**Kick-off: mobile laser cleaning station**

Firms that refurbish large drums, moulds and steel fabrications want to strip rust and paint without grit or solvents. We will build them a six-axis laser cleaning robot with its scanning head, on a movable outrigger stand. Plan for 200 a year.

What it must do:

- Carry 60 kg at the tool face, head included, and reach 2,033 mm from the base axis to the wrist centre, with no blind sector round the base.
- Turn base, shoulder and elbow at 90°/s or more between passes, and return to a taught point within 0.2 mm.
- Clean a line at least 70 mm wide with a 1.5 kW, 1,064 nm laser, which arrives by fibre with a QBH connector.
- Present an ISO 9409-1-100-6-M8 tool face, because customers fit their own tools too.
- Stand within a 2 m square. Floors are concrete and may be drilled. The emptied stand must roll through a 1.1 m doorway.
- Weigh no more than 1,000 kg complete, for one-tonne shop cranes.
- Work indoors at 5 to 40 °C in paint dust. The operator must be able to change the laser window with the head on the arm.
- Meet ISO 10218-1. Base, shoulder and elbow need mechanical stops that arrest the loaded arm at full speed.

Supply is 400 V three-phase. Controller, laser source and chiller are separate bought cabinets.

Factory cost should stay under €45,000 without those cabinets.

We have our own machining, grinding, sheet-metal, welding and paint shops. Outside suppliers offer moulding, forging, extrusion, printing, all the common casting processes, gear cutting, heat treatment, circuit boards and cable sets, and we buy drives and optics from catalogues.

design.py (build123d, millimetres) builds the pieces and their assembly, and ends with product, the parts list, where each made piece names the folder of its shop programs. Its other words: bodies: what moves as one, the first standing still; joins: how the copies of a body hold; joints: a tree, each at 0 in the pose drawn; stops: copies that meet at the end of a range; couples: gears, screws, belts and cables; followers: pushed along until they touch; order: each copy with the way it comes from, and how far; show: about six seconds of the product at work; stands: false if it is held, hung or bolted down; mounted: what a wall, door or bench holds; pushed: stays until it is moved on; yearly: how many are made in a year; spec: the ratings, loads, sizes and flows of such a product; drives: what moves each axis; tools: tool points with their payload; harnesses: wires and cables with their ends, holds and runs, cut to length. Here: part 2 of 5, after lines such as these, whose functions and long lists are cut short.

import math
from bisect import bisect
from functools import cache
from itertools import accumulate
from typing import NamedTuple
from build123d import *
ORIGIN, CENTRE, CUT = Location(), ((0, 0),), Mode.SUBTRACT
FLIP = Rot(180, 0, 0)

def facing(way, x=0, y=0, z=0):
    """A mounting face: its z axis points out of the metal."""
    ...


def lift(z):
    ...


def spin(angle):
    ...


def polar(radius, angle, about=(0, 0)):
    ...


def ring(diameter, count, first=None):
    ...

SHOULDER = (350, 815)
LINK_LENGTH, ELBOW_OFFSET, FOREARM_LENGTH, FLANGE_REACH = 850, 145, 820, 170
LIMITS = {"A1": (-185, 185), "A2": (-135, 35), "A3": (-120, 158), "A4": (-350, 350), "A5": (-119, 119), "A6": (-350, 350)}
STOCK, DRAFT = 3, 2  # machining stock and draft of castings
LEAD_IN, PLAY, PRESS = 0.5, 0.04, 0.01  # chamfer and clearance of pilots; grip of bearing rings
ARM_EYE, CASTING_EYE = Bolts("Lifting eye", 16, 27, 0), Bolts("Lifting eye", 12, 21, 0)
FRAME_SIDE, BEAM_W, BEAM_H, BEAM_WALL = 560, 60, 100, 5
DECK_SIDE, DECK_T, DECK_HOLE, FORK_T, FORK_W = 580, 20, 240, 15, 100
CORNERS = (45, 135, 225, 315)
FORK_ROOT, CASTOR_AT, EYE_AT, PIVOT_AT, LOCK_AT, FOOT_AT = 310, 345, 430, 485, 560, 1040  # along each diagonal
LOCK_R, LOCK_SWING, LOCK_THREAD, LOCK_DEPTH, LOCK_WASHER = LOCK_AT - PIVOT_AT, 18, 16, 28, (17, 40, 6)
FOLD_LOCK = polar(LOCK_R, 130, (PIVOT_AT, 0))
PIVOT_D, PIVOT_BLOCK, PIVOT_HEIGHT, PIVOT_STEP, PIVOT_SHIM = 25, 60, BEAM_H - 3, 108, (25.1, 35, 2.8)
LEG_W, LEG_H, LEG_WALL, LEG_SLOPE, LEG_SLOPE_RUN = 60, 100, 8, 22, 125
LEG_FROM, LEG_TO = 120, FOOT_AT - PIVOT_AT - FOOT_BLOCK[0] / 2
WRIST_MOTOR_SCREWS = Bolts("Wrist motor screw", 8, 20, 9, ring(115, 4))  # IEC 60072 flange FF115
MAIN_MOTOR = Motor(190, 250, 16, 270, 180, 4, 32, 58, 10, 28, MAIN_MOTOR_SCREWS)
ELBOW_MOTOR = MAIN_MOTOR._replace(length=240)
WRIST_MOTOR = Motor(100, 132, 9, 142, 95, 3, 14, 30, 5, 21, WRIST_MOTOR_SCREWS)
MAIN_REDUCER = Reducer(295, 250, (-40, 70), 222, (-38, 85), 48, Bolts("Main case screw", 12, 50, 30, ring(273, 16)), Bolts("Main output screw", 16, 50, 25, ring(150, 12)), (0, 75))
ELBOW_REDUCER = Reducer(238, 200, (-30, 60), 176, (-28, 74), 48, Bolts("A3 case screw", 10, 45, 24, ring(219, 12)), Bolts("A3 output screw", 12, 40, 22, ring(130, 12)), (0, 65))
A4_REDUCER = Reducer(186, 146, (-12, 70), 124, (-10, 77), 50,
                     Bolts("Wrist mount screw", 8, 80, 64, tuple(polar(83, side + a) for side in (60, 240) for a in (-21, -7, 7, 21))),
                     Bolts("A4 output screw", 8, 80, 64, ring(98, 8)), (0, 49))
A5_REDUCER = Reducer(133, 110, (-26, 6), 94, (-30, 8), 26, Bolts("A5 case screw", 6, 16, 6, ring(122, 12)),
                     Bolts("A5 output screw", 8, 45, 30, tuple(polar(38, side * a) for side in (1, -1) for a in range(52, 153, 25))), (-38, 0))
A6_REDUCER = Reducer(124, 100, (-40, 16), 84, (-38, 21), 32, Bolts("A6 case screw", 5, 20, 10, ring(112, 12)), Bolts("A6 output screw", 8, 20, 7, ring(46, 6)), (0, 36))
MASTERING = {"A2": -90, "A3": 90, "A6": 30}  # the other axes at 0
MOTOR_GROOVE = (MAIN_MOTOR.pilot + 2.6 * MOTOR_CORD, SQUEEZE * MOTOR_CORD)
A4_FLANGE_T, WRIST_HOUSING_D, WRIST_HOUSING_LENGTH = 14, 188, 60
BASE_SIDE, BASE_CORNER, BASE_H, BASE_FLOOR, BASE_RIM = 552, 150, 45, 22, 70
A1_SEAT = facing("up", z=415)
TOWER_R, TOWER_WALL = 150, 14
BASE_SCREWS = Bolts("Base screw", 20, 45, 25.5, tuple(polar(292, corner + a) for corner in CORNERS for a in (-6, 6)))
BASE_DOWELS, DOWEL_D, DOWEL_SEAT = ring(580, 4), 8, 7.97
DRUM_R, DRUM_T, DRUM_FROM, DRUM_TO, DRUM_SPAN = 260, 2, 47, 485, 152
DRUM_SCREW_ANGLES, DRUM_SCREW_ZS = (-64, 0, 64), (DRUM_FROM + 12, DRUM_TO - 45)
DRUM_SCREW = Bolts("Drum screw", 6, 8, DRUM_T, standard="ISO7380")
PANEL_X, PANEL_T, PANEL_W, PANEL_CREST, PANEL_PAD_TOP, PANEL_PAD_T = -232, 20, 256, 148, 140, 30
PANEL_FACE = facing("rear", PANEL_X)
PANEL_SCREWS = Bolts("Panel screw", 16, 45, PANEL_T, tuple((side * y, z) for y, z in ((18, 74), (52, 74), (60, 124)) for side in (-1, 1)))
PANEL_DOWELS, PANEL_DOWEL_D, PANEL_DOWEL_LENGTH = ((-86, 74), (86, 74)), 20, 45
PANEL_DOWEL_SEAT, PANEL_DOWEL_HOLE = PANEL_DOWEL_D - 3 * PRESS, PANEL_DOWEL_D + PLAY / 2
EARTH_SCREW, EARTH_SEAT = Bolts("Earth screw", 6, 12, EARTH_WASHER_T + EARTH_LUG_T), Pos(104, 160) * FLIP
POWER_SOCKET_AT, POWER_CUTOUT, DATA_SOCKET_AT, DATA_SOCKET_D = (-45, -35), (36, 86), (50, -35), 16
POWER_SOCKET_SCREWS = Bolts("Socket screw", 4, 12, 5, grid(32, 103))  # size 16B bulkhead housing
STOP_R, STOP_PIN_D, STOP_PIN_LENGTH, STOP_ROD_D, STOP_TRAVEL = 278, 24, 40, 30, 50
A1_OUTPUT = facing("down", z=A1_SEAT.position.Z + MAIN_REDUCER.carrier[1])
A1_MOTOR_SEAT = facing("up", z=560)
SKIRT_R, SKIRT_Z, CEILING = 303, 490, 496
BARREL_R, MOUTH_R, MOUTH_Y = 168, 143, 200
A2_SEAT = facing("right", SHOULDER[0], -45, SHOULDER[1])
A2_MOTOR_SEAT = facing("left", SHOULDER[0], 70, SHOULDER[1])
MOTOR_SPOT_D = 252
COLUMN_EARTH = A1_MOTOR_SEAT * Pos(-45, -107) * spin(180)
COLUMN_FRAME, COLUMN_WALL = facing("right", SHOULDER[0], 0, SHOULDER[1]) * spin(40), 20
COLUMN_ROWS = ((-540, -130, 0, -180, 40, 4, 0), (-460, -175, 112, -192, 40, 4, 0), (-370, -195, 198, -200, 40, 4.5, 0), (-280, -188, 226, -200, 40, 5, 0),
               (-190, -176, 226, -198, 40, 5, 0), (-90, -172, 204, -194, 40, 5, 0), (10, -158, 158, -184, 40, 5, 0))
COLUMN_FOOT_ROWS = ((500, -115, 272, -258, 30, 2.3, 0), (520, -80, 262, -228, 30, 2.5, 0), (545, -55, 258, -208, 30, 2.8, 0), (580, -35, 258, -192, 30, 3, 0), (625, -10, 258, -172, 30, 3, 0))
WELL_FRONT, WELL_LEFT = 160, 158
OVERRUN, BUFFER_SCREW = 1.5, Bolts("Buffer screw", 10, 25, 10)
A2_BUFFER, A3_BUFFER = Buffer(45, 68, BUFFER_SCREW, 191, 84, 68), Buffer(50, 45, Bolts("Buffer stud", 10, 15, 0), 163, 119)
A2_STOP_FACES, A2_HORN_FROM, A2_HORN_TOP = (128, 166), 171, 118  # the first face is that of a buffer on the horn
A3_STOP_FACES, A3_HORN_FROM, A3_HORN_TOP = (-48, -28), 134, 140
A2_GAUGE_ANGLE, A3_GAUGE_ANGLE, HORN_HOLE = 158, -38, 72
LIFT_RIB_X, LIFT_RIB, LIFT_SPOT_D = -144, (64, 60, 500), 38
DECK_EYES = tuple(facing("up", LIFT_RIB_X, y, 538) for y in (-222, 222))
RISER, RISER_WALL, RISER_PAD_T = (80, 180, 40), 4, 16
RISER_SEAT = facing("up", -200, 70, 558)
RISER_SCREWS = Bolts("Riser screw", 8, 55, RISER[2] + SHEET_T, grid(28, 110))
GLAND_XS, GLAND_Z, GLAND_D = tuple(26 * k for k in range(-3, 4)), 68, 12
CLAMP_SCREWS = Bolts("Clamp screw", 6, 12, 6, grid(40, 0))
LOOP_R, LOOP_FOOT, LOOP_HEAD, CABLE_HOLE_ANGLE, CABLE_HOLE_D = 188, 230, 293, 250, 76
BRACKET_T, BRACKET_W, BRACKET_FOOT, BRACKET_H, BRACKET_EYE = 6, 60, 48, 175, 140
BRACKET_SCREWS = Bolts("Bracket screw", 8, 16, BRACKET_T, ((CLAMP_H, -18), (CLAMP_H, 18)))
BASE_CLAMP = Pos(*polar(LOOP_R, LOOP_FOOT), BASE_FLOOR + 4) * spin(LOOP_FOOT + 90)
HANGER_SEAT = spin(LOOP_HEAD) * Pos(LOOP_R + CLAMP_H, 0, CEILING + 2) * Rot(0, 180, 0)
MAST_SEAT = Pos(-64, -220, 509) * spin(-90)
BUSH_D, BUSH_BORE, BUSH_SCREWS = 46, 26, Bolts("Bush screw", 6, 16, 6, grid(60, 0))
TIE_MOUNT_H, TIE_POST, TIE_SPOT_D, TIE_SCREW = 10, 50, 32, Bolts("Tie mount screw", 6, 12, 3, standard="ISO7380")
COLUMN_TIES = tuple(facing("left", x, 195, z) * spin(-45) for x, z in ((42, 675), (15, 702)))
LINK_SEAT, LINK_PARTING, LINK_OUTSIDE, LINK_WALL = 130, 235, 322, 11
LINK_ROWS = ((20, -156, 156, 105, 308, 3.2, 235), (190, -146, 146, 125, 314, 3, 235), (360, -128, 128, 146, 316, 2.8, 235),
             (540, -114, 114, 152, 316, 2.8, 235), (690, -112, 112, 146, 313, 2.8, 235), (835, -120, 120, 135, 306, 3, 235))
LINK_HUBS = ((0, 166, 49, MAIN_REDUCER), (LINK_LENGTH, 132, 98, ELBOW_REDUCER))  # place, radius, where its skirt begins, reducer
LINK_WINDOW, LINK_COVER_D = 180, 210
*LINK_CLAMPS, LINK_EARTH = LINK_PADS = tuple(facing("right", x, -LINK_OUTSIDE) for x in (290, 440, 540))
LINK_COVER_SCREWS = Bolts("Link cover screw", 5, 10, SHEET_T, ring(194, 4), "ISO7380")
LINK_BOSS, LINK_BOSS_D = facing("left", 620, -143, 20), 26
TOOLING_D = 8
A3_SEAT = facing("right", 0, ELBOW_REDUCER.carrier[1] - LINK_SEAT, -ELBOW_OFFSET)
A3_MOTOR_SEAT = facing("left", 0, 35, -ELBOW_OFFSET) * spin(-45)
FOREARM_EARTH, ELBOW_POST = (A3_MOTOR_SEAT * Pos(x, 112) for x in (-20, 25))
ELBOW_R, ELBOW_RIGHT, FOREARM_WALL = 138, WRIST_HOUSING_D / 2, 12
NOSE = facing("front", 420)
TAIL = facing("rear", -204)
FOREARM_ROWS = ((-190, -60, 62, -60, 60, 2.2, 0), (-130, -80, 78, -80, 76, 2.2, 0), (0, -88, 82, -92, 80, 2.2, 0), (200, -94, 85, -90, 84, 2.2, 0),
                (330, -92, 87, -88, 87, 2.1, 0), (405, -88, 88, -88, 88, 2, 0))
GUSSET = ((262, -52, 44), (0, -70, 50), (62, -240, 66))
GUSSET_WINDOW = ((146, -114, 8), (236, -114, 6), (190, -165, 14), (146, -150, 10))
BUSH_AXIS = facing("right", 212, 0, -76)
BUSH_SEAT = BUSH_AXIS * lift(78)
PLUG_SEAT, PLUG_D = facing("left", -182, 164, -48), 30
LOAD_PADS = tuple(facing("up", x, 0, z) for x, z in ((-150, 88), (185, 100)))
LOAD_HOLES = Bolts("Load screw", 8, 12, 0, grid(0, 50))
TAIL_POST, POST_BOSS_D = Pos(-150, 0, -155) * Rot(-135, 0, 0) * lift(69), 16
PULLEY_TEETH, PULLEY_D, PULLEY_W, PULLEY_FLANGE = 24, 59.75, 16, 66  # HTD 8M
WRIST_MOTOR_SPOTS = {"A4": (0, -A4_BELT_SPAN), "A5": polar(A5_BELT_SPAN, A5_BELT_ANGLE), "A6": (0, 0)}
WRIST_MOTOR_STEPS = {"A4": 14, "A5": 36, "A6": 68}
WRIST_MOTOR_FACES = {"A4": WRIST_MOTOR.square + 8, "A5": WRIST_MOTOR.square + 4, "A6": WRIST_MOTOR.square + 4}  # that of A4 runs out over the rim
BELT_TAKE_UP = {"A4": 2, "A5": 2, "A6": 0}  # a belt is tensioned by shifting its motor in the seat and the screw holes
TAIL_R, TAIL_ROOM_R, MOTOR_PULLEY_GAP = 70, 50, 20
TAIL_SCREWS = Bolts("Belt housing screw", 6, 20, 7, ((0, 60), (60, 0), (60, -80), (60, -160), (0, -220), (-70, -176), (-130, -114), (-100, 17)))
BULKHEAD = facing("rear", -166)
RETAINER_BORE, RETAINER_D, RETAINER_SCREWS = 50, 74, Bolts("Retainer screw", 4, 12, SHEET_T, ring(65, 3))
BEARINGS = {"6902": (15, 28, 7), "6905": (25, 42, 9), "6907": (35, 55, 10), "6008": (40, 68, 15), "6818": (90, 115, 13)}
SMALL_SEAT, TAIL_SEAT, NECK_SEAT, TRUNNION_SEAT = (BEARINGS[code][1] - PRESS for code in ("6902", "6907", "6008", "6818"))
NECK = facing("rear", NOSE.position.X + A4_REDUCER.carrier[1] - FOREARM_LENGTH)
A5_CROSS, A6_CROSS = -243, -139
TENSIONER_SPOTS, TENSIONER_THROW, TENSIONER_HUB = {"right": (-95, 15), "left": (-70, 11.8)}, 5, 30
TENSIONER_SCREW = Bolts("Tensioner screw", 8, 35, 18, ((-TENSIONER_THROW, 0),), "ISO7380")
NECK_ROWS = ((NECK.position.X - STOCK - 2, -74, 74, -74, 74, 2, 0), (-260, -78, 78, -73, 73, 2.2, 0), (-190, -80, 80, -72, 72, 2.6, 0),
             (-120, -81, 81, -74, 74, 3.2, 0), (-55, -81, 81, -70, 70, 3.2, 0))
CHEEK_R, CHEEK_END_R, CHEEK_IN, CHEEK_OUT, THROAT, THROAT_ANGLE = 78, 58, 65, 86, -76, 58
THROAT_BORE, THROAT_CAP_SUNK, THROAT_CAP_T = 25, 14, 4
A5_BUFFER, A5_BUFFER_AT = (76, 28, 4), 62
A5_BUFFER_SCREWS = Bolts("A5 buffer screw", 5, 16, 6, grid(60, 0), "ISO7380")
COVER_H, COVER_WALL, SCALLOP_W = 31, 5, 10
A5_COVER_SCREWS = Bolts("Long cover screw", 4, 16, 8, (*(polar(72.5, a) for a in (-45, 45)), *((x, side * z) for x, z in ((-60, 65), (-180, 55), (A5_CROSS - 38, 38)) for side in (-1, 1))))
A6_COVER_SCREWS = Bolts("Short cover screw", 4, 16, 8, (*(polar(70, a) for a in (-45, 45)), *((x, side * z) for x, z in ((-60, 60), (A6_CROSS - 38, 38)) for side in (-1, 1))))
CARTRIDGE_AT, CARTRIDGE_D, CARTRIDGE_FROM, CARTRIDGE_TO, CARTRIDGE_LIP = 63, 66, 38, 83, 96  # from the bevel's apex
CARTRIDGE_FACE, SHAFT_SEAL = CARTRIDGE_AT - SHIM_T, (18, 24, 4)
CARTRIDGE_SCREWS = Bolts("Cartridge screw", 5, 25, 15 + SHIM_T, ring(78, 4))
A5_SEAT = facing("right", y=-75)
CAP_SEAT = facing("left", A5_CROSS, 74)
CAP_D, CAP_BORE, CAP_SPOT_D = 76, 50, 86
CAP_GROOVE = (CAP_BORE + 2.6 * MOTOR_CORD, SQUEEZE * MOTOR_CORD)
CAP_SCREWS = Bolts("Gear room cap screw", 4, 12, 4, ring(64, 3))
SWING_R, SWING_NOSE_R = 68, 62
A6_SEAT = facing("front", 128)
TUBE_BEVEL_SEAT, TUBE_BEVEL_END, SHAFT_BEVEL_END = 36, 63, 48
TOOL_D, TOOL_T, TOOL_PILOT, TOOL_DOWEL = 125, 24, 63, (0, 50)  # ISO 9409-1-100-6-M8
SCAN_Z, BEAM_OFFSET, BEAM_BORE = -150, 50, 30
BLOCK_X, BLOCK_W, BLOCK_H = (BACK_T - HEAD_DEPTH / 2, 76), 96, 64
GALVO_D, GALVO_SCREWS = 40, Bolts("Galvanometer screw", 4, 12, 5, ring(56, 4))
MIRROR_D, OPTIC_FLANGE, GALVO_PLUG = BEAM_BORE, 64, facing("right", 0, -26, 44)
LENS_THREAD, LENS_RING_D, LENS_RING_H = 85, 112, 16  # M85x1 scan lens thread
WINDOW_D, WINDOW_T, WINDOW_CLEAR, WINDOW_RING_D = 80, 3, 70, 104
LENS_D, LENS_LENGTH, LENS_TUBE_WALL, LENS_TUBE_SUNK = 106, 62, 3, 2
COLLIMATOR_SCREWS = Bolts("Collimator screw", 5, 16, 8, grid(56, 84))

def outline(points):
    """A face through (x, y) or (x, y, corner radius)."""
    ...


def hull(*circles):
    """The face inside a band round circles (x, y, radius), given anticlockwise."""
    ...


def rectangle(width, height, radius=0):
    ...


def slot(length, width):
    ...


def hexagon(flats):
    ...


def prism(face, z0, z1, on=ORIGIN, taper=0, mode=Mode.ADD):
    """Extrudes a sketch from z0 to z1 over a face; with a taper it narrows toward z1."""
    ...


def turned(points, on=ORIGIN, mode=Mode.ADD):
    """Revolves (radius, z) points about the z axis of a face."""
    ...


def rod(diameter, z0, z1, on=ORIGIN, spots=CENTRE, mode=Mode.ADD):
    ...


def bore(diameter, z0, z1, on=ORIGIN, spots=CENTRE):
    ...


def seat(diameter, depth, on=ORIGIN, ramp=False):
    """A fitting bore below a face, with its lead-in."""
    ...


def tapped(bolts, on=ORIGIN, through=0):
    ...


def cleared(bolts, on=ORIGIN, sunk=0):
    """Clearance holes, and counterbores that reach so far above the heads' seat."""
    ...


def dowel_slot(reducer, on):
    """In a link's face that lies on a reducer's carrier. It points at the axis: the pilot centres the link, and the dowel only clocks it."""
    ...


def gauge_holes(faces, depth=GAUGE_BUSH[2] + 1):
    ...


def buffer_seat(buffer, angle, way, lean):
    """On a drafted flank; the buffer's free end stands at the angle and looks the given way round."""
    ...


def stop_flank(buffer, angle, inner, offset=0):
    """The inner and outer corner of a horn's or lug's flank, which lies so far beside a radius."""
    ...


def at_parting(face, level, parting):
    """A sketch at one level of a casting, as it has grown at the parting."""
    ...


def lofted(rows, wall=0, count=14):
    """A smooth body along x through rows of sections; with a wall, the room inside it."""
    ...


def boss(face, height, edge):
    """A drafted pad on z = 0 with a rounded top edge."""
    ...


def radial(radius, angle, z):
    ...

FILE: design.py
def make_tie_mount():
    """The bundle lies along x on its flat top, and a tie passes under each bridge."""
    with BuildPart() as mount:
        prism(rectangle(28, 16, 4), 0, TIE_MOUNT_H)
        cleared(TIE_SCREW, sunk=TIE_MOUNT_H)
        for x in (-9, 9):
            prism(Pos(x, TIE_MOUNT_H - 4) * rectangle(5.5, 2), -8, 8, facing("right"), mode=CUT)
    return mount.part


def make_conduit_bush():
    with BuildPart() as bush:
        prism(slot(76, 52), 0, BUSH_SCREWS.grip)
        rod(BUSH_D - 0.5, -24, 0)
        bore(BUSH_BORE, -24, BUSH_SCREWS.grip)
        cleared(BUSH_SCREWS)
    return bush.part


def make_belt_room_plug():
    with BuildPart() as plug:
        turned([(0, -8), (PLUG_D / 2 - 1, -8), (PLUG_D / 2 + 0.4, -6), (PLUG_D / 2 + 0.4, 0), (PLUG_D / 2 + 4.5, 0), (PLUG_D / 2 + 4.5, 8, 3), (0, 10)])
    return plug.part


def make_gland():
    with BuildPart() as gland:
        turned([(0, -8), (GLAND_D / 2, -8), (GLAND_D / 2, 5.5), (8.4, 5.5), (8.4, 17), (6, 22), (0, 22)])
        prism(hexagon(15), 0, 3.5)
        bore(5.6, -8, 22)
    return gland.part


@cache
def make_pillar(length):
    """Hexagon spacer, M6 inside at both ends."""
    with BuildPart() as pillar:
        prism(hexagon(10), 0, length)
        bore(6, 0, 14)
        bore(6, length - 14, length)
    return pillar.part


def make_stud_pillar(length):
    with BuildPart() as pillar:
        prism(hexagon(10), 0, length)
        rod(6, -10, 0)
        bore(6, length - 14, length)
    return pillar.part


def make_power_socket():
    with BuildPart() as socket:
        prism(rectangle(46, 116, 4), 0, POWER_SOCKET_SCREWS.grip)
        prism(rectangle(43, 93, 4), 0, 42)
        prism(rectangle(POWER_CUTOUT[0] - 1, POWER_CUTOUT[1] - 1, 2), -8, 0)
        prism(rectangle(35, 82, 2), 22, 42, mode=CUT)
        rod(2.5, 22, 34, spots=[(x, 7 * k) for x in (-12, -4, 4, 12) for k in range(-4, 5)])
        for y in (-30, 30):
            rod(7, -27, 27, facing("front", 0, y, 26))
        cleared(POWER_SOCKET_SCREWS)
    return socket.part


def make_m12_socket():
    with BuildPart() as socket:
        rod(DATA_SOCKET_D, -10, 0)
        prism(hexagon(19), 0, 4)
        rod(12, 4, 16)
        bore(9, 7, 16)
    return socket.part


def make_air_fitting(through):
    with BuildPart() as fitting:
        rod(10, -18 if through else -7, 0)
        prism(hexagon(13), 0, 6)
        rod(11, 6, 17)
        bore(4, -18, 17)
    return fitting.part


def make_collimator():
    """Fibre socket, collimating lens and fold mirror in one water-cooled unit."""
    with BuildPart() as unit:
        prism(rectangle(76, 100, 6), 0, COLLIMATOR_SCREWS.grip)
        prism(outline([(-110, 0), (38, 0), (38, 92), (-30, 92), (-110, 24)]), -35, 35, facing("right"))
        turned([(0, 30), (28, 30), (28, 58), (19, 62), (19, 82), (16, 82), (16, 100), (8, 100), (8, 74), (0, 74)], facing("front", z=62))  # QBH fibre socket
        rod(12, 35, 52, facing("right"), ((-14, 34), (14, 34)))
        rod(BEAM_BORE - PLAY, -3, 0)
        bore(BEAM_BORE - 6, -3, 40)
        cleared(COLLIMATOR_SCREWS)
    return unit.part


def make_galvanometer():
    with BuildPart() as galvo:
        turned([(0, -22), (GALVO_D / 2 - 0.02, -22), (GALVO_D / 2 - 0.02, 0), (OPTIC_FLANGE / 2, 0), (OPTIC_FLANGE / 2, GALVO_SCREWS.grip), (20, GALVO_SCREWS.grip), (20, 52), (0, 52)])
        prism(rectangle(20, 9), -16, 0, GALVO_PLUG)
        bore(6.06, -22, 40)
        bore(13, -10, 30)
        cleared(GALVO_SCREWS)
    return galvo.part


def make_scan_mirror():
    with BuildPart() as rotor:
        rod(6, -32, 38)
        rod(12, -9.95, 29.95)
        prism(rectangle(32, 26, 6), -1.5, 1.5, facing("right", z=3 - BLOCK_W / 2))
    return rotor.part


def make_fold_mirror():
    reach = BLOCK_X[1] - BEAM_OFFSET
    with BuildPart() as mirror_rod:
        rod(OPTIC_FLANGE, 0, GALVO_SCREWS.grip)
        rod(MIRROR_D - PLAY, -reach - 14, 0)
        prism(outline([(-16, -reach - 16), (16, -reach + 16), (16, -reach - 16)]), -20, 20, facing("front"), mode=CUT)
        cleared(GALVO_SCREWS)
    return mirror_rod.part


def make_scan_lens():
    with BuildPart() as lens:
        turned([(0, 4), (36, 4), (36, 8), (LENS_THREAD / 2, 8), (LENS_THREAD / 2, 0), (45, 0), (45, -14), (LENS_D / 2, -22), (LENS_D / 2, -LENS_LENGTH), (48, -LENS_LENGTH), (48, -57), (0, -60)])
    return lens.part


def make_window():
    with BuildPart() as window:
        rod(WINDOW_D - 0.3, 0, WINDOW_T)
    return window.part


# ======== Castings: the outer form with its machining stock, the cores with their prints, then the machining

DRUM_SCREW_WAYS = tuple(side * (DRUM_SPAN / 2 + 0.1) + a for side in (1, -1) for a in DRUM_SCREW_ANGLES)
OIL_PLUG_D, OIL_PITCH, OIL_PLUG_LENGTH, OIL_THREAD = 12, 1.5, 10, 18  # DIN 906 plugs, drawn without their taper
BASE_EYES = tuple(Pos(*polar(283, side + a), BASE_H) for side in (90, 270) for a in (-29, 29))
BASE_OIL = (radial(TOWER_R + 1, 0, A1_SEAT.position.Z - 52),)
COLUMN_OIL = (*(A2_SEAT * radial(BARREL_R, a, -58) for a in (75, -40)), radial(136, 290, A1_MOTOR_SEAT.position.Z - 16))
FOREARM_OIL = tuple(A3_SEAT * radial(ELBOW_R, a, -44) for a in (222, 248))
WRIST_OIL, SWING_OIL = (facing("down", -195, 0, -72),), (facing("down", z=-SWING_R),)  # to fill the gear rooms


def oil_holes(faces, depth):
    for face in faces:
        bore(OIL_PLUG_D, -OIL_THREAD, 3, face)
        bore(OIL_PLUG_D - OIL_PITCH, -depth, -OIL_THREAD, face)


@cache
def base_form():
    top = A1_SEAT.position.Z + STOCK
    with BuildPart() as form:
        add(lift(-STOCK) * boss(rectangle(BASE_SIDE, BASE_SIDE, BASE_CORNER), BASE_H + STOCK, 12))
        turned([(0, 30), (DRUM_R + 3, 30), (DRUM_R + 2, BASE_RIM), (0, BASE_RIM)])
        turned([(0, BASE_FLOOR), (DRUM_R - 19, BASE_FLOOR, 26), (DRUM_R - 17, BASE_RIM), (0, BASE_RIM)], mode=CUT)  # cable trough
        turned([(0, 10), (TOWER_R + 30, 10), (TOWER_R + 30, BASE_FLOOR), (TOWER_R + 9, BASE_FLOOR, 10), (TOWER_R, top), (0, top)])
        prism(rectangle(PANEL_PAD_T + 8, 230, 6), 10, PANEL_PAD_TOP, Pos(PANEL_X + PANEL_PAD_T / 2 - 4, 0), DRAFT)
        prism(rectangle(18, 150, 6), 10, BASE_RIM - 1, Pos(PANEL_X - 6, 0), DRAFT)
        prism(rectangle(66, 34, 6), -10, STOCK, BASE_CLAMP, DRAFT)
        pilot = MAIN_REDUCER.pilot / 2 - STOCK
        turned([(0, top - 68), (pilot - 3, top - 68, 6), (pilot, top), (0, top)], mode=CUT)  # oil sump
    return form.part


@cache
def base_core():
    mouth, roof_z = TOWER_R + 10 - TOWER_WALL, A1_SEAT.position.Z - 79
    with BuildPart() as core:
        turned([(0, -80), (mouth - 8, -80), (mouth, -STOCK), (TOWER_R - TOWER_WALL, roof_z, 25), (0, roof_z)])
    return core.part


def make_base_frame():
    with BuildPart() as base:
        add(base_form())
        add(base_core(), mode=CUT)
        prism(rectangle(BASE_SIDE + 10, BASE_SIDE + 10), -STOCK, 0, mode=CUT)
        bore(2 * TOWER_R + 10, 0, STOCK, A1_SEAT)
        seat(MAIN_REDUCER.pilot, 2 - MAIN_REDUCER.case[0], A1_SEAT, ramp=True)
        tapped(MAIN_REDUCER.case_bolts, A1_SEAT)
        turned([(DRUM_R, DRUM_FROM), (DRUM_R + 10, DRUM_FROM), (DRUM_R + 10, BASE_RIM), (DRUM_R, BASE_RIM)], mode=CUT)
        prism(Pos(PANEL_X - 20, 0) * rectangle(40, 300), DRUM_FROM, PANEL_PAD_TOP, mode=CUT)
        prism(rectangle(70, 38), 0, STOCK, BASE_CLAMP, mode=CUT)
        tapped(CLAMP_SCREWS, BASE_CLAMP)
        tapped(PANEL_SCREWS, PANEL_FACE, through=PANEL_PAD_T)
        bore(PANEL_DOWEL_SEAT, -PANEL_PAD_T, 0, PANEL_FACE, PANEL_DOWELS)
        for face in BASE_EYES:
            tapped(CASTING_EYE, face)
        cleared(BASE_SCREWS, sunk=BASE_H)
        bore(DOWEL_D + 0.1, 0, BASE_H, spots=BASE_DOWELS)
        for angle in DRUM_SCREW_WAYS:
            tapped(DRUM_SCREW, radial(DRUM_R, angle, DRUM_SCREW_ZS[0]))
        oil_holes(BASE_OIL, 36)
    return base.part


SHOULDER_AXIS = facing("left", SHOULDER[0], 0, SHOULDER[1])
COLUMN_TOOLING = ring(480, 2, 90)  # fixture holes
BRACKET_SPOT, BRACKET_SPOT_AT = (BRACKET_FOOT + BRACKET_T + 10, BRACKET_W + 10, 10.5), Pos((BRACKET_FOOT - BRACKET_T) / 2, 0)
STOP_BOSS_TOP, A1_GAUGE_AT = SKIRT_Z + STOP_PIN_LENGTH + 8, (PANEL_X - PANEL_T / 2, -62)
STOP_PIN_SEAT = facing("down", STOP_R, 0, SKIRT_Z)
SHOULDER_HUB, GAUGE_SIDES = facing("right", SHOULDER[0], 0, SHOULDER[1]), tuple(skirt + 10 for _, _, skirt, _ in LINK_HUBS)
COLUMN_GAUGES = (facing("up", *A1_GAUGE_AT, 512), SHOULDER_HUB * radial(A2_HORN_FROM - 1, A2_GAUGE_ANGLE, GAUGE_SIDES[0]) * FLIP)
COLUMN_BUFFER = SHOULDER_HUB * buffer_seat(A2_BUFFER, A2_STOP_FACES[0], -1, 1)
BARREL_EYE = SHOULDER_HUB * radial(BARREL_R + 2, 90, 0) * Rot(DRAFT, 0, 0) * Pos(0, -52)


@cache
def column_form():
    hub, right = A1_MOTOR_SEAT.position.Z + STOCK, A2_SEAT.position.Y - STOCK
    with BuildPart() as form:
        add(COLUMN_FRAME * lofted(COLUMN_ROWS))
        split(bisect_by=Plane.XY.offset(CEILING + 6))
        add(facing("right") * spin(90) * lofted(COLUMN_FOOT_ROWS, count=8).mirror(Plane.XZ))
        turned([(0, SKIRT_Z - STOCK), (SKIRT_R, SKIRT_Z - STOCK), (SKIRT_R, 507, 10), (140, 524, 20), (131, hub), (0, hub)])
        turned([(0, right), (BARREL_R - 2, right), (BARREL_R, 0), (BARREL_R - 6, MOUTH_Y, 14), (0, MOUTH_Y)], SHOULDER_AXIS)
        horn = outline(stop_flank(A2_BUFFER, A2_STOP_FACES[0], A2_HORN_FROM - 14, A2_BUFFER.h) + stop_flank(A2_BUFFER, A2_STOP_FACES[1], A2_HORN_FROM)[::-1])
        for reach in (A2_HORN_TOP, -12):
            prism(at_parting(horn, A2_BUFFER.side, 0), 0, reach, SHOULDER_HUB, DRAFT)
        for reach in (-76, 12):
            prism(Pos(0, BARREL_R - 8) * rectangle(54, 20, 6), 0, reach, SHOULDER_HUB, DRAFT)
        with BuildPart(mode=Mode.PRIVATE) as rib:
            width, height, length = LIFT_RIB
            for reach in (-length / 2, length / 2):
                prism(Pos(LIFT_RIB_X, SKIRT_Z + height / 2) * rectangle(width, height, 14), 0, reach, facing("right"), DRAFT)
            prism(spin(90) * slot(length - 2, width + 2), SKIRT_Z, SKIRT_Z + height + 1, Pos(LIFT_RIB_X, 0), mode=Mode.INTERSECT)
        add(rib.part)
        pad = Pos(RISER_SEAT.position.X, RISER_SEAT.position.Z - 24) * rectangle(RISER[0] - 4, 62, 8)
        prism(pad, 0, 25, facing("right"), DRAFT)
        prism(pad, 0, -160, facing("right"), DRAFT)
        stop_boss = outline([(STOP_R - 40, CEILING + 2, 3), (SKIRT_R - 1, CEILING + 2, 3), (SKIRT_R - 1, STOP_BOSS_TOP, 3), (STOP_R - 40, STOP_BOSS_TOP, 3)])
        for reach in (-30, 30):
            prism(stop_boss, 0, reach, facing("right"), DRAFT)
    return form.part


@cache
def column_cores():
    hub, motor = A1_MOTOR_SEAT.position.Z + STOCK, A2_MOTOR_SEAT.position.Y + STOCK
    pilot, spigot = MAIN_REDUCER.pilot / 2 - STOCK, MAIN_MOTOR.pilot / 2 - STOCK
    with BuildPart() as upright:
        turned([(0, SKIRT_Z - 40), (SKIRT_R, SKIRT_Z - 40), (SKIRT_R, SKIRT_Z - STOCK), (DRUM_R + 10, SKIRT_Z - STOCK), (DRUM_R + 10, CEILING, 4), (126, CEILING), (122, CEILING - 3),
                (108, CEILING - 3), (106, CEILING + 1), (27, CEILING + 1), (27, 528), (spigot, 528, 5), (spigot, hub + 5), (0, hub + 5)])
        prism(rectangle(RISER[0] - 32, RISER[1] - 25, 10), SKIRT_Z - 10, RISER_SEAT.position.Z - RISER_PAD_T, Pos(RISER_SEAT.position.X, RISER_SEAT.position.Y - 3), DRAFT)
        rod(STOP_PIN_D + 26, SKIRT_Z - STOCK, CEILING + 1, spots=[(STOP_R, 0)], mode=CUT)
        prism(hull((-25, 140, 16), (120, 70, 16), (120, 155, 16)) - Face(Wire.make_circle(128)), SKIRT_Z - 10, 538)
        prism(outline([(-150, -170), (WELL_FRONT, -170), (WELL_FRONT, WELL_LEFT, 60), (-150, WELL_LEFT)]), hub, 850)
        prism(outline([(-150, -170), (WELL_FRONT - 25, -170), (WELL_FRONT - 25, WELL_LEFT, 60), (-150, WELL_LEFT)]), 850, 960)
    with BuildPart() as barrel:
        turned([(0, -100), (pilot - 3, -100), (pilot, 0), (pilot - 1, motor - 33, 10), (spigot, motor - 33), (spigot, motor), (MOUTH_R - 3, motor, 8),
                (MOUTH_R, MOUTH_Y), (MOUTH_R - 3, MOUTH_Y + 50), (0, MOUTH_Y + 50)], SHOULDER_AXIS)
    with BuildPart() as neck:
        add(COLUMN_FRAME * lofted(COLUMN_ROWS, COLUMN_WALL))
        front = WELL_FRONT + COLUMN_WALL - 5
        prism(outline([(front, -40), (front, 130, 40), (130, MOUTH_Y - 25), (130, MOUTH_Y), (SHOULDER[0] + 40, MOUTH_Y), (SHOULDER[0] + 40, -40)]), 530, 900, mode=Mode.INTERSECT)
        turned([(0, -40), (BARREL_R - 18, -40), (BARREL_R - 18, 45), (BARREL_R - 10, 70), (BARREL_R - 8, MOUTH_Y), (0, MOUTH_Y)], SHOULDER_AXIS, CUT)
        prism(hull((212, 572, 26), (245, 572, 26), (280, 612, 26), (212, 654, 26)), 0, 110, facing("right"), DRAFT)
    return upright.part, barrel.part, neck.part


def motor_seat(motor, on, depth):
    groove, sunk = MOTOR_GROOVE
    bore(groove, -sunk, 0, on)
    seat(motor.pilot, depth - sunk, on * lift(-sunk))
    tapped(motor.bolts, on)


def make_column():
    output = MAIN_REDUCER.output_bolts
    with BuildPart() as column:
        add(column_form())
        add(column_cores(), mode=CUT)
        bore(2 * SKIRT_R + 10, SKIRT_Z - 10, SKIRT_Z)
        seat(MAIN_REDUCER.carrier_d, 7, A1_OUTPUT * lift(7))
        cleared(output, A1_OUTPUT * FLIP)
        dowel_slot(MAIN_REDUCER, A1_OUTPUT * spin(180))
        for face in (A1_MOTOR_SEAT, A2_MOTOR_SEAT):
            bore(MOTOR_SPOT_D, 0, STOCK, face)
            motor_seat(MAIN_MOTOR, face, 35)
        bore(2 * BARREL_R, 0, STOCK, A2_SEAT)
        seat(MAIN_REDUCER.pilot, 2 - MAIN_REDUCER.case[0], A2_SEAT, ramp=True)
        tapped(MAIN_REDUCER.case_bolts, A2_SEAT)
        tapped(A2_BUFFER.fixing, COLUMN_BUFFER)
        for face in DECK_EYES:
            bore(LIFT_SPOT_D, 0, 8, face)
        for face in (*DECK_EYES, BARREL_EYE):
            tapped(ARM_EYE, face)
        tapped(EARTH_SCREW, COLUMN_EARTH)
        prism(rectangle(RISER[0], RISER[1] + 20), 0, 10, RISER_SEAT, mode=CUT)
        tapped(RISER_SCREWS, RISER_SEAT, through=RISER_PAD_T)
        bore(CABLE_HOLE_D, SKIRT_Z, 570, spots=[polar(LOOP_R, CABLE_HOLE_ANGLE)])
        for face in (HANGER_SEAT, MAST_SEAT):
            prism(BRACKET_SPOT_AT * rectangle(*BRACKET_SPOT), 0, 30, face, mode=CUT)
        tapped(BRACKET_SCREWS, HANGER_SEAT)
        tapped(BRACKET_SCREWS, MAST_SEAT, through=MAST_SEAT.position.Z - CEILING)
        seat(STOP_PIN_D, STOP_PIN_LENGTH, STOP_PIN_SEAT)
        gauge_holes(COLUMN_GAUGES[:1], 18)
        gauge_holes(COLUMN_GAUGES[1:], HORN_HOLE)
        for face in COLUMN_TIES:
            bore(TIE_SPOT_D, 0, 8, face)
            tapped(TIE_SCREW, face)
        oil_holes(COLUMN_OIL, 56)
        bore(TOOLING_D, CEILING, CEILING + 30, spots=COLUMN_TOOLING)
    return column.part


def link_hub(x):
    return facing("right", x)


LINK_OIL = tuple(link_hub(x) * lift(LINK_SEAT + reducer.output_bolts.grip + 2) for x, _, _, reducer in LINK_HUBS)
LINK_RELIEF_D, LINK_OIL_DEPTH = 70, 26
LINK_GAUGES = tuple(link_hub(x) * radial(radius - 4.5, angle, side)
                    for (x, radius, _, _), angle, side in zip(LINK_HUBS, (A2_GAUGE_ANGLE + MASTERING["A2"], A3_GAUGE_ANGLE - MASTERING["A3"]), GAUGE_SIDES))
LINK_EYE = link_hub(LINK_LENGTH) * radial(LINK_HUBS[1][1] + 2, 0, LINK_PARTING) * Rot(DRAFT, 0, 0) * Pos(0, -38)
# Where the horns' faces stand round each hub of the link arm when they meet their stops
A2_ENDS = tuple(face + limit + way * OVERRUN for face, limit, way in zip(A2_STOP_FACES, LIMITS["A2"], (-1, 1)))
A3_ENDS = tuple(face - limit + way * OVERRUN for face, limit, way in zip(A3_STOP_FACES, LIMITS["A3"][::-1], (-1, 1)))
LINK_BUFFERS = [(A2_BUFFER, link_hub(0) * buffer_seat(A2_BUFFER, A2_ENDS[1], -1, -1)),
                *((A3_BUFFER, link_hub(LINK_LENGTH) * buffer_seat(A3_BUFFER, angle, way, -1)) for angle, way in zip(A3_ENDS, (1, -1)))]


def link_lugs():
    """Their sketches at the parting, hub by hub."""
    def tooth(angle, offset, way):
        tip = stop_flank(A2_BUFFER, angle, 0, offset + way * 20)[1]
        return outline([*stop_flank(A2_BUFFER, angle, 130, offset), (*tip[:2], 14), stop_flank(A2_BUFFER, angle, 130 - offset, offset + way * 66)[0]])
    wedge = outline(stop_flank(A3_BUFFER, A3_ENDS[0], 108, -A3_BUFFER.h) + stop_flank(A3_BUFFER, A3_ENDS[1], 108, A3_BUFFER.h)[::-1])
    return ([at_parting(lug, A2_BUFFER.side, LINK_PARTING) for lug in (tooth(A2_ENDS[0], 0, -1), tooth(A2_ENDS[1], A2_BUFFER.h, 1))],
            [at_parting(wedge, A3_BUFFER.side, LINK_PARTING)])

@cache
def link_form():
    with BuildPart() as form:
        add(facing("right") * lofted(LINK_ROWS))
        for (x, radius, skirt, reducer), lugs in zip(LINK_HUBS, link_lugs()):
            top = LINK_OUTSIDE + STOCK
            turned([(0, skirt), (radius - 5, skirt), (radius, LINK_PARTING), (radius - 3, top - 6, radius - 112), (LINK_COVER_D / 2 + 2, top - 6), (LINK_COVER_D / 2 + 1, top), (0, top)], link_hub(x))
            for lug in lugs:
                add(link_hub(x) * lift(LINK_PARTING) * boss(lug, 14, 6))
                prism(lug, LINK_PARTING, skirt, link_hub(x), DRAFT)
        for reach in (-60, 10):
            prism(Pos(LINK_HUBS[1][1] - 6, 0) * rectangle(16, 46, 5), 0, reach, link_hub(LINK_LENGTH) * lift(LINK_PARTING), DRAFT)
        add(LINK_BOSS * lift(-14) * boss(Face(Wire.make_circle(LINK_BOSS_D / 2)), 14, 4))
        for x, radius, skirt, reducer in LINK_HUBS:
            floor = LINK_SEAT - 6
            turned([(0, skirt), (radius - 13, skirt), (radius - 16, floor, 10), (LINK_RELIEF_D / 2, floor), (LINK_RELIEF_D / 2 - 2, floor + 12, 5), (0, floor + 12)], link_hub(x), CUT)
    return form.part


@cache
def link_core():
    with BuildPart() as core:
        add(facing("right") * lofted(LINK_ROWS, LINK_WALL))
        for x, radius, skirt, reducer in LINK_HUBS:
            web, inside, window = LINK_SEAT + reducer.output_bolts.grip + 2, radius - 15, LINK_WINDOW / 2
            bore(2 * radius - 4, 0, web + 14, link_hub(x))
            bore(2 * radius - 4, LINK_OUTSIDE - 52, LINK_OUTSIDE, link_hub(x))
            turned([(0, web), (inside, web, 10), (inside, LINK_OUTSIDE - 16, radius - 120), (window, LINK_OUTSIDE - 16), (window, LINK_OUTSIDE + STOCK),
                    (window - 4, LINK_OUTSIDE + 60), (0, LINK_OUTSIDE + 60)], link_hub(x))
        turned([(0, -38), (14, -38, 6), (16, 0), (0, 0)], LINK_EYE, CUT)
    return core.part


@cache
def link_pads():
    with BuildPart() as pads:
        for face in LINK_PADS:
            prism(rectangle(66, 34, 6), -16, STOCK, face, DRAFT)
    return pads.part


def make_link_arm():
    with BuildPart() as link:
        add([link_form(), link_pads()])
        add(link_core(), mode=CUT)
        for x, radius, skirt, reducer in LINK_HUBS:
            hub = link_hub(x)
            seat(reducer.carrier_d, 6, hub * lift(LINK_SEAT - 6) * FLIP)
            cleared(reducer.output_bolts, hub * lift(LINK_SEAT), sunk=4)
            dowel_slot(reducer, hub * lift(LINK_SEAT) * FLIP * spin(180))
            bore(LINK_COVER_D + 10, LINK_OUTSIDE, LINK_OUTSIDE + STOCK, hub)
            tapped(LINK_COVER_SCREWS, hub * lift(LINK_OUTSIDE))
        for face in LINK_PADS:
            prism(rectangle(70, 38), 0, STOCK, face, mode=CUT)
            tapped(EARTH_SCREW if face is LINK_EARTH else CLAMP_SCREWS, face)
        for face in LINK_OIL:
            bore(OIL_PLUG_D, -LINK_OIL_DEPTH, 0, face)
        for buffer, face in LINK_BUFFERS:
            tapped(buffer.fixing, face)
        tapped(CASTING_EYE, LINK_EYE)
        gauge_holes(LINK_GAUGES, 12)
    return link.part


ELBOW_AXIS = facing("left", z=-ELBOW_OFFSET)
ELBOW_HUB = facing("right", z=-ELBOW_OFFSET)
FOREARM_GAUGE = ELBOW_HUB * radial(A3_HORN_FROM - 2, A3_GAUGE_ANGLE, GAUGE_SIDES[1]) * FLIP


def tail_outline(radius, lobes=1.0):
    """Round the three wrist motors; the two belt lobes draw in toward the shafts as lobes falls."""
    (x4, y4), (x5, y5) = WRIST_MOTOR_SPOTS["A4"], WRIST_MOTOR_SPOTS["A5"]
    return hull((0, 0, radius), (x5 * lobes, y5 * lobes, radius), (x4, y4 * (1 + lobes) / 2, radius))


def tail_loft(wall=0):
    rows = ((4, 0, 1), (-35, 0, 0.98), (-80, 2, 0.72), (-125, 6, 0.42), (-170, 12, 0.2))
    loft([TAIL * lift(z) * tail_outline(TAIL_R - less - wall, lobes) for z, less, lobes in rows])


@cache
def forearm_form():
    with BuildPart() as form:
        add(facing("right") * lofted(FOREARM_ROWS))
        turned([(0, -60), (80, -60), (WRIST_HOUSING_D / 2, -28, 30), (WRIST_HOUSING_D / 2, 2), (0, 6)], NOSE)
        tail_loft()
        for reach, floor in ((70, 10), (-85, -12)):
            side = facing("right")
            with BuildPart(mode=Mode.PRIVATE) as gusset:
                prism(hull(*GUSSET), 0, reach, side, DRAFT)
                prism(hull(*((x, z, r - 12) for x, z, r in GUSSET)), reach, floor, side, DRAFT, CUT)
                prism(outline(GUSSET_WINDOW), 0, floor, side, -DRAFT, CUT)
            add(gusset.part)
        motor = A3_MOTOR_SEAT.position.Y + STOCK
        turned([(0, -ELBOW_RIGHT), (ELBOW_R - 3, -ELBOW_RIGHT), (ELBOW_R, 0), (ELBOW_R - 2, motor, 5), (0, motor)], ELBOW_AXIS)
        horn = outline(stop_flank(A3_BUFFER, A3_STOP_FACES[0], A3_HORN_FROM) + stop_flank(A3_BUFFER, A3_STOP_FACES[1], A3_HORN_FROM)[::-1])
        for reach in (A3_HORN_TOP, -20):
            prism(at_parting(horn, A3_BUFFER.side, 0), 0, reach, ELBOW_HUB, DRAFT)
        prism(slot(90, 70), 0, STOCK - BUSH_SEAT.position.Y, BUSH_AXIS, DRAFT)
        for face in LOAD_PADS:
            for reach in (-45, 45):
                prism(Pos(face.position.X, face.position.Z - 15) * rectangle(34, 38, 5), 0, reach, facing("right"), DRAFT)
        loft([Pos(0, -sunk) * TAIL_POST * Face(Wire.make_circle(POST_BOSS_D / 2 + sunk / 10)) for sunk in (0, 20)])  # flat seat of the tie post
        turned([(0, motor), (MOTOR_SPOT_D / 2 + 12, motor, 10), (MOTOR_SPOT_D / 2 + 36, 200), (0, 200)], ELBOW_AXIS, CUT)  # scoop round the A3 motor
        recess = ELBOW_REDUCER.flange / 2
        turned([(0, STOCK), (recess, STOCK), (recess + 2, 50), (0, 50)], A3_SEAT, CUT)
    return form.part


@cache
def forearm_cores():
    pilot, spigot, motor = ELBOW_REDUCER.pilot / 2 - STOCK, ELBOW_MOTOR.pilot / 2 - STOCK, A3_MOTOR_SEAT.position.Y
    nose, tail, bulkhead = NOSE.position.X, TAIL.position.X, BULKHEAD.position.X
    with BuildPart() as tunnel:
        tail_loft(TAIL_R - TAIL_ROOM_R + 1)
        turned([(0, bulkhead + 50), (60, bulkhead + 50, 10), (68, 150), (0, 150)], facing("front"))
        scoop = MOTOR_SPOT_D / 2 + FOREARM_WALL
        turned([(0, -100), (ELBOW_R - 3, -100), (ELBOW_R - 3, -42), (ELBOW_R - 18, -42), (ELBOW_R - 18, motor - FOREARM_WALL), (scoop + 10, motor - FOREARM_WALL, 15),
                (scoop + 36, 200), (0, 200)], ELBOW_AXIS, CUT)
        prism(hull((0, 0, 38), (0, 60, 38)), tail - 10, bulkhead + 26, facing("front"), mode=CUT)
        turned([(0, tail), (22, tail), (22, bulkhead + 24), (24, bulkhead + 26), (24, 150), (68, 150), (74, nose - 70, 20), (A4_REDUCER.pilot / 2 - STOCK, nose - 35),
                (A4_REDUCER.pilot / 2 - STOCK, nose + 60), (0, nose + 64)], facing("front"))
        bore(BUSH_D + 22, -100, 100, BUSH_AXIS)
        prism(tail_outline(TAIL_ROOM_R), 4, tail - bulkhead + STOCK, TAIL)
        prism(tail_outline(TAIL_R + 6), 4, 34, TAIL)
    with BuildPart() as gear_room:
        turned([(0, -110), (pilot - 3, -110), (pilot, -50), (pilot, motor - 14, 6), (spigot, motor - 14), (spigot, motor + STOCK), (spigot - 3, 90), (0, 90)], ELBOW_AXIS)
    with BuildPart() as conduit_way:
        turned([(0, -110), (BUSH_D / 2 - 6, -110), (BUSH_D / 2 - STOCK, 0), (BUSH_D / 2 - 6, 110), (0, 110)], BUSH_AXIS)
    return tunnel.part, gear_room.part, conduit_way.part


def make_forearm():
    with BuildPart() as arm:
        add(forearm_form())
        add(forearm_cores(), mode=CUT)
        bore(WRIST_HOUSING_D + 10, 0, 10, NOSE)
        seat(A4_REDUCER.pilot, 2 - A4_REDUCER.case[0], NOSE)
        tapped(A4_REDUCER.case_bolts, NOSE)
        tapped(EARTH_SCREW, FOREARM_EARTH)
        for face in (ELBOW_POST, TAIL_POST):
            tapped(TIE_SCREW, face)
        gauge_holes([FOREARM_GAUGE], HORN_HOLE)
        prism(tail_outline(TAIL_R + 10), 0, 10, TAIL, mode=CUT)
        tapped(TAIL_SCREWS, TAIL)
        bore(RETAINER_D + 6, 0, STOCK, BULKHEAD)
        tapped(RETAINER_SCREWS, BULKHEAD)
        seat(TAIL_SEAT, BEARINGS["6907"][2], BULKHEAD)
        bore(ELBOW_REDUCER.flange + 6, 0, 50, A3_SEAT)
        seat(ELBOW_REDUCER.pilot, 2 - ELBOW_REDUCER.case[0], A3_SEAT, ramp=True)
        tapped(ELBOW_REDUCER.case_bolts, A3_SEAT)
        bore(MOTOR_SPOT_D, 0, STOCK, A3_MOTOR_SEAT)
        motor_seat(ELBOW_MOTOR, A3_MOTOR_SEAT, 8)
        prism(slot(92, 72), 0, 10, BUSH_SEAT, mode=CUT)
        bore(BUSH_D, -100, 100, BUSH_AXIS)
        bore(PLUG_D + 10, 0, 15, PLUG_SEAT)
        bore(PLUG_D, -24, 0, PLUG_SEAT)
        tapped(BUSH_SCREWS, BUSH_SEAT)
        for face in LOAD_PADS:
            prism(rectangle(40, 100), 0, 10, face, mode=CUT)
            tapped(LOAD_HOLES, face)
        oil_holes(FOREARM_OIL, 46)
    return arm.part


def wrist_motor_seat(axis):
    return Pos(*WRIST_MOTOR_SPOTS[axis], WRIST_MOTOR_STEPS[axis])


def a5_lobe(radius):
    return hull((0, 0, radius), (*WRIST_MOTOR_SPOTS["A5"], radius))


@cache
def belt_housing_form():
    steps = WRIST_MOTOR_STEPS
    with BuildPart() as form:
        prism(tail_outline(TAIL_R), -STOCK, steps["A4"] + STOCK, taper=DRAFT)
        prism(a5_lobe(TAIL_R - 2), 0, steps["A5"] + STOCK, taper=DRAFT)
        prism(rectangle(WRIST_MOTOR.square + 4, WRIST_MOTOR.square + 4, 16), steps["A5"], steps["A6"] + STOCK, taper=DRAFT)
    return form.part


@cache
def belt_housing_core():
    spigot = WRIST_MOTOR.pilot / 2 - STOCK
    with BuildPart() as core:
        prism(tail_outline(spigot + 2), -STOCK, -25, taper=2 * DRAFT)
        prism(a5_lobe(spigot - 4), -STOCK, WRIST_MOTOR_STEPS["A5"] - 14, taper=DRAFT)
        for axis, spot in WRIST_MOTOR_SPOTS.items():
            top = WRIST_MOTOR_STEPS[axis] + STOCK + 12
            turned([(0, -STOCK), (spigot, -STOCK), (spigot - 3, top), (0, top)], Pos(*spot))
    return core.part


def make_belt_housing():
    steps = WRIST_MOTOR_STEPS
    with BuildPart() as housing:
        add(belt_housing_form())
        add(belt_housing_core(), mode=CUT)
        prism(tail_outline(TAIL_R + 10), -STOCK, 0, mode=CUT)
        for axis in steps:
            face = wrist_motor_seat(axis)
            prism(rectangle(WRIST_MOTOR_FACES[axis], WRIST_MOTOR_FACES[axis], 10.5), 0, STOCK, face, mode=CUT)
            seat(WRIST_MOTOR.pilot + BELT_TAKE_UP[axis], 6, face)
            tapped(WRIST_MOTOR_SCREWS, face, through=steps["A4"] if axis == "A4" else 0)
        cleared(TAIL_SCREWS, sunk=steps["A6"])
    return housing.part


def cheek_outline(cross, less=0):
    return hull((0, 0, CHEEK_R - less), (cross, 0, CHEEK_END_R - less))


CHEEKS = (("right", -1, A5_CROSS, A5_COVER_SCREWS), ("left", 1, A6_CROSS, A6_COVER_SCREWS))
THROAT_FACE = facing("front", THROAT)
A5_BUFFER_SEATS = tuple(THROAT_FACE * Rot(side * (THROAT_ANGLE - 90), 0, 0) * Pos(0, side * A5_BUFFER_AT) for side in (1, -1))
A4_GAUGE_AT, A5_GAUGE_AT, GAUGE_WAY_D = polar(84, 130), 68, 6
WRIST_GAUGES = (facing("front", NECK.position.X + 15, *A4_GAUGE_AT), facing("left", A5_GAUGE_AT, CHEEK_OUT))


def roof(half_width, half_height):
    """A rectangle whose sides lean in from its middle line by the draft."""
    narrow = half_width - half_height * math.tan(math.radians(1.5))
    return outline([(half_width, 0), (narrow, half_height), (-narrow, half_height), (-half_width, 0), (-narrow, -half_height), (narrow, -half_height)])


@cache
def wrist_form():
    high, slope = CHEEK_R + 12, math.tan(math.radians(THROAT_ANGLE))
    with BuildPart() as gap:
        wide = CHEEK_IN + high * math.tan(math.radians(1.5))
        prism(outline([(CHEEK_IN, 0), (wide, high), (-wide, high), (-CHEEK_IN, 0), (-wide, -high), (wide, -high)]), -150, 100, facing("front"))
        prism(outline([(THROAT, 0), (THROAT - high / slope, high), (-160, high), (-160, -high), (THROAT - high / slope, -high)]), -80, 80, facing("right"), mode=CUT)
    with BuildPart() as form:
        add(lofted(NECK_ROWS))
        for way, side, cross, screws in CHEEKS:
            prism(cheek_outline(cross), 30, CHEEK_OUT + 8, facing(way))
        prism(roof(CHEEK_OUT + 4, high), -400, 100, facing("front"), mode=Mode.INTERSECT)
        prism(roof(4 - NECK.position.X, high), -100, 100, facing("right"), mode=Mode.INTERSECT)
        add(gap.part, mode=CUT)
        turned([(0, -20), (CAP_D / 2 + 4, -20), (CAP_D / 2 + 2, 2), (0, 4)], CAP_SEAT)
        add(Pos(NECK.position.X + 6.5, A4_GAUGE_AT[0], 30) * boss(rectangle(19, 22, 5), 44, 3))  # ear for a gauge bush
    return form.part


@cache
def wrist_core():
    neck, nose = NECK.position.X, THROAT - THROAT_BORE - 4
    with BuildPart() as core:
        prism(outline([(neck + 48, -52, 12), (-137, -52, 12), (nose, -12, 12), (nose, 12, 12), (-137, 52, 12), (neck + 48, 52, 12)]), -42, 46, facing("right"))
        fillet(core.faces().filter_by(Axis.Y).edges(), 8)
        turned([(0, neck - 52), (30, neck - 50), (30, neck + 55), (0, neck + 55)], facing("front"))
        for way, side, cross, screws in CHEEKS:
            turned([(0, 0), (29, 0), (29, CHEEK_OUT + 45), (0, CHEEK_OUT + 47)], facing(way, cross))
    return core.part


def cartridge_seat(apex):
    seat(CARTRIDGE_D, CARTRIDGE_FACE - 18, apex * lift(CARTRIDGE_FACE))
    tapped(CARTRIDGE_SCREWS, apex * lift(CARTRIDGE_FACE))


def tensioner_seat(way):
    return facing(way) * Pos(*TENSIONER_SPOTS[way], CHEEK_OUT)


def make_wrist_body():
    with BuildPart() as wrist:
        add(wrist_form())
        add(wrist_core(), mode=CUT)
        bore(200, 0, 6, NECK)
        seat(NECK_SEAT, A5_CROSS - TUBE_BEVEL_SEAT - NECK.position.X, NECK)
        bore(CARTRIDGE_D - 1, -56, 0, NECK)
        tapped(A4_REDUCER.output_bolts, NECK)
        dowel_slot(A4_REDUCER, NECK)
        for way, side, cross, screws in CHEEKS:
            prism(cheek_outline(cross, -4), CHEEK_OUT, CHEEK_OUT + 6, facing(way), mode=CUT)
            bore(CARTRIDGE_LIP + 2, CARTRIDGE_FACE, CHEEK_OUT, facing(way, cross))
            cartridge_seat(facing(way, cross))
            tapped(screws, facing(way) * lift(CHEEK_OUT))
            tapped(TENSIONER_SCREW, tensioner_seat(way))
        bore(A5_REDUCER.flange + 2, 0, 12, A5_SEAT)
        seat(A5_REDUCER.pilot, 12, A5_SEAT)
        tapped(A5_REDUCER.case_bolts, A5_SEAT, through=12)
        seat(TRUNNION_SEAT, CHEEK_OUT - CHEEK_IN + 1, facing("left", y=CHEEK_OUT))
        bore(CAP_SPOT_D, 0, 12, CAP_SEAT)
        bore(CAP_GROOVE[0], -CAP_GROOVE[1], 0, CAP_SEAT)
        seat(CAP_BORE, 34, CAP_SEAT * lift(-CAP_GROOVE[1]))
        tapped(CAP_SCREWS, CAP_SEAT)
        bore(SMALL_SEAT, -THROAT_BORE, 0, THROAT_FACE)
        bore(SHAFT_SEAL[1], -THROAT_BORE - 8, 0, THROAT_FACE)
        for face in A5_BUFFER_SEATS:
            tapped(A5_BUFFER_SCREWS, face)
        gauge_holes(WRIST_GAUGES, 24)
        oil_holes(WRIST_OIL, 28)
    return wrist.part


@cache
def wrist_cover_form(cross):
    with BuildPart() as form:
        add(lift(-2) * boss(cheek_outline(cross), COVER_H + 2, 9))
        end = cross - CHEEK_END_R
        prism(outline([(end - 1, COVER_H - 16), (end + 22, COVER_H + 0.5), (end - 1, COVER_H + 0.5)]), -80, 80, facing("right"), mode=CUT)
        turned([(0, COVER_H - 1), (50, COVER_H - 1), (46, COVER_H + 3.5, 3), (0, COVER_H + 3.5)])
    return form.part


@cache
def wrist_cover_core(cross):
    room = hull((0, 0, CHEEK_R - 16), (cross, 0, PULLEY_FLANGE / 2 + 5))
    with BuildPart() as core:
        add(lift(-2) * boss(room, COVER_H - COVER_WALL + 2, 4))
        prism(room, -2, -22, taper=2 * DRAFT)
    return core.part


def scallops(cross, screws):
    """The seat of each cover screw, with its x pointing out over the rim."""
    return [Pos(x, y, screws.grip) * spin(math.degrees(math.atan2(y, x - max(cross, min(x, 0))))) for x, y in screws.spots]


def wrist_cover(cross, screws):
    add(wrist_cover_form(cross))
    add(wrist_cover_core(cross), mode=CUT)
    prism(cheek_outline(cross, -4), -2, 0, mode=CUT)
    cleared(screws)
    for face in scallops(cross, screws):
        prism(Pos(SCALLOP_W, 0) * slot(3 * SCALLOP_W, SCALLOP_W), 0, COVER_H, face, mode=CUT)


def make_long_cover():
    with BuildPart() as cover:
        wrist_cover(A5_CROSS, A5_COVER_SCREWS)
        bore(A5_REDUCER.flange + 2, 0, 3)
    return cover.part


def make_short_cover():
    with BuildPart() as cover:
        wrist_cover(A6_CROSS, A6_COVER_SCREWS)
        bore(GAUGE_WAY_D, 0, COVER_H, spots=[(A5_GAUGE_AT, 0)])
    return cover.part


A5_OUTPUT = A5_SEAT * lift(A5_REDUCER.carrier[0])
GAUGE_FINGER, FINGER_BORE = 78, TOOL_D + 3  # a finger of the swing housing reaches over the tool flange
SWING_GAUGES = (facing("left", A5_GAUGE_AT, CARTRIDGE_AT), facing("right", FLANGE_REACH - TOOL_T / 2, -GAUGE_FINGER))


@cache
def swing_form():
    nose = A6_SEAT.position.X
    with BuildPart() as form:
        turned([(0, -CARTRIDGE_AT - 4), (SWING_R, 3 - CARTRIDGE_AT, 6), (SWING_R, CARTRIDGE_AT - 4, 6), (CARTRIDGE_LIP / 2, CARTRIDGE_AT - 2),
                (CARTRIDGE_LIP / 2, CARTRIDGE_AT + 2), (0, CARTRIDGE_AT + 5)], facing("left"))
        turned([(0, 0), (SWING_NOSE_R - 9, 0), (SWING_NOSE_R, 80, 100), (SWING_NOSE_R, nose + 2), (0, nose + 6)], facing("front"))
        turned([(0, -9), (10, -9), (9, 1.5), (0, 2)], SWING_GAUGES[0])
        inner, tip = 2 - SWING_NOSE_R, FLANGE_REACH - 3
        for reach in (-11, 11):
            prism(outline([(nose - 34, inner + 4), (nose - 4, -GAUGE_FINGER, 20), (tip, -GAUGE_FINGER, 4), (tip, inner), (nose, inner), (nose - 4, inner + 4)]), 0, reach, taper=DRAFT)
    return form.part


@cache
def swing_core():
    with BuildPart() as core:
        pilot = A6_REDUCER.pilot / 2 - STOCK
        prism(Face(Wire.make_circle(SWING_R - 12)) & Pos(-18, 0) * rectangle(100, 2 * SWING_R), -18, 36, facing("left"))
        fillet(core.edges(), 5)
        turned([(0, -16), (27, -16, 12), (27, CARTRIDGE_AT + STOCK), (pilot, CARTRIDGE_AT + STOCK, 4), (pilot, 180), (0, 183)], facing("front"))
        turned([(0, 5), (29, 5, 6), (29, 110), (0, 112)], facing("left"))
    return core.part


def make_swing_housing():
    with BuildPart() as swing:
        add(swing_form())
        add(swing_core(), mode=CUT)
        bore(FINGER_BORE, 0, 42, A6_SEAT)
        seat(A6_REDUCER.pilot, A6_SEAT.position.X - CARTRIDGE_FACE, A6_SEAT)
        tapped(A6_REDUCER.case_bolts, A6_SEAT)
        cartridge_seat(facing("front"))
        bore(2 * A5_GAUGE_AT + 24, CARTRIDGE_FACE, CARTRIDGE_AT + 8, facing("left"))
        cartridge_seat(facing("left"))
        bore(A5_REDUCER.pilot + 4, 3, 30, A5_OUTPUT)
        seat(A5_REDUCER.carrier_d, 3, A5_OUTPUT * lift(3))
        tapped(A5_REDUCER.output_bolts, A5_OUTPUT)
        dowel_slot(A5_REDUCER, A5_OUTPUT)
        gauge_holes(SWING_GAUGES[:1])
        gauge_holes(SWING_GAUGES[1:], 16)
        oil_holes(SWING_OIL, 24)
    return swing.part


# ======== Stand

def make_stand_beam():
    with BuildPart() as beam:
        prism(rectangle(BEAM_W, BEAM_H, 2 * BEAM_WALL) - rectangle(BEAM_W - 2 * BEAM_WALL, BEAM_H - 2 * BEAM_WALL, BEAM_WALL), -FRAME_SIDE / 2, FRAME_SIDE / 2, facing("front"))
        long, short = FRAME_SIDE / 2 + 1, FRAME_SIDE / 2 - BEAM_W - 1
        prism(outline([(-long, -BEAM_W / 2 - 1), (long, -BEAM_W / 2 - 1), (short, BEAM_W / 2 + 1), (-short, BEAM_W / 2 + 1)]), -BEAM_H, BEAM_H, mode=Mode.INTERSECT)
    return beam.part


def on_diagonals(radius):
    return [polar(radius, corner) for corner in CORNERS]


def lock_slot():
    arc = Edge.make_three_point_arc(*(polar(LOCK_R, angle, (PIVOT_AT, 0)) for angle in (-LOCK_SWING, 0, LOCK_SWING)))
    return Face(arc.offset_2d(LOCK_THREAD / 2 + 1))


def deck_outline():
    root, tip = DECK_SIDE / math.sqrt(2) - FORK_W / 2, LOCK_AT + 26
    ear = [(root, -FORK_W / 2, 20), (tip, -FORK_W / 2, 36), (tip, FORK_W / 2, 36), (root, FORK_W / 2, 20)]
    plate = outline([(*tuple((spin(corner) * Pos(x, y)).position)[:2], r) for corner in CORNERS for x, y, r in ear])
    return plate - [Face(Wire.make_circle(DECK_HOLE / 2)), *(spin(corner) * lock_slot() for corner in CORNERS)]


def make_stand_deck():
    with BuildPart() as deck:
        prism(deck_outline(), -DECK_T, 0)
        for corner in CORNERS:
            prism(hull((EYE_AT - 35, 0, 30), (EYE_AT + 40, 0, 30), (*FOLD_LOCK, 26)), -DECK_T, 0, spin(corner))
            bore(LOCK_THREAD + 2, -DECK_T, 0, spin(corner), [FOLD_LOCK])
        tapped(BASE_SCREWS, through=DECK_T)
        bore(DOWEL_SEAT, -DECK_T, 0, spots=BASE_DOWELS[::2])
        bore(PIVOT_D, -DECK_T, 0, spots=on_diagonals(PIVOT_AT))
        bore(12, -DECK_T, 0, spots=on_diagonals(EYE_AT)[1:2])
    return deck.part


def fork_outline():
    return outline([(FORK_ROOT - PIVOT_AT, -FORK_W / 2, 8), (42, -FORK_W / 2, 36), (42, FORK_W / 2, 36), (FORK_ROOT - PIVOT_AT, FORK_W / 2, 8)])


def make_fork_plate():
    with BuildPart() as plate:
        prism(fork_outline(), 0, FORK_T)
        bore(PIVOT_D, 0, FORK_T)
        bore(12, 0, FORK_T, spots=[(CASTOR_AT - PIVOT_AT, 0)])
    return plate.part


LEG_SLOPE_FACE = Pos(LEG_TO - LEG_SLOPE_RUN, 0, LEG_H / 2) * Rot(0, LEG_SLOPE, 0)
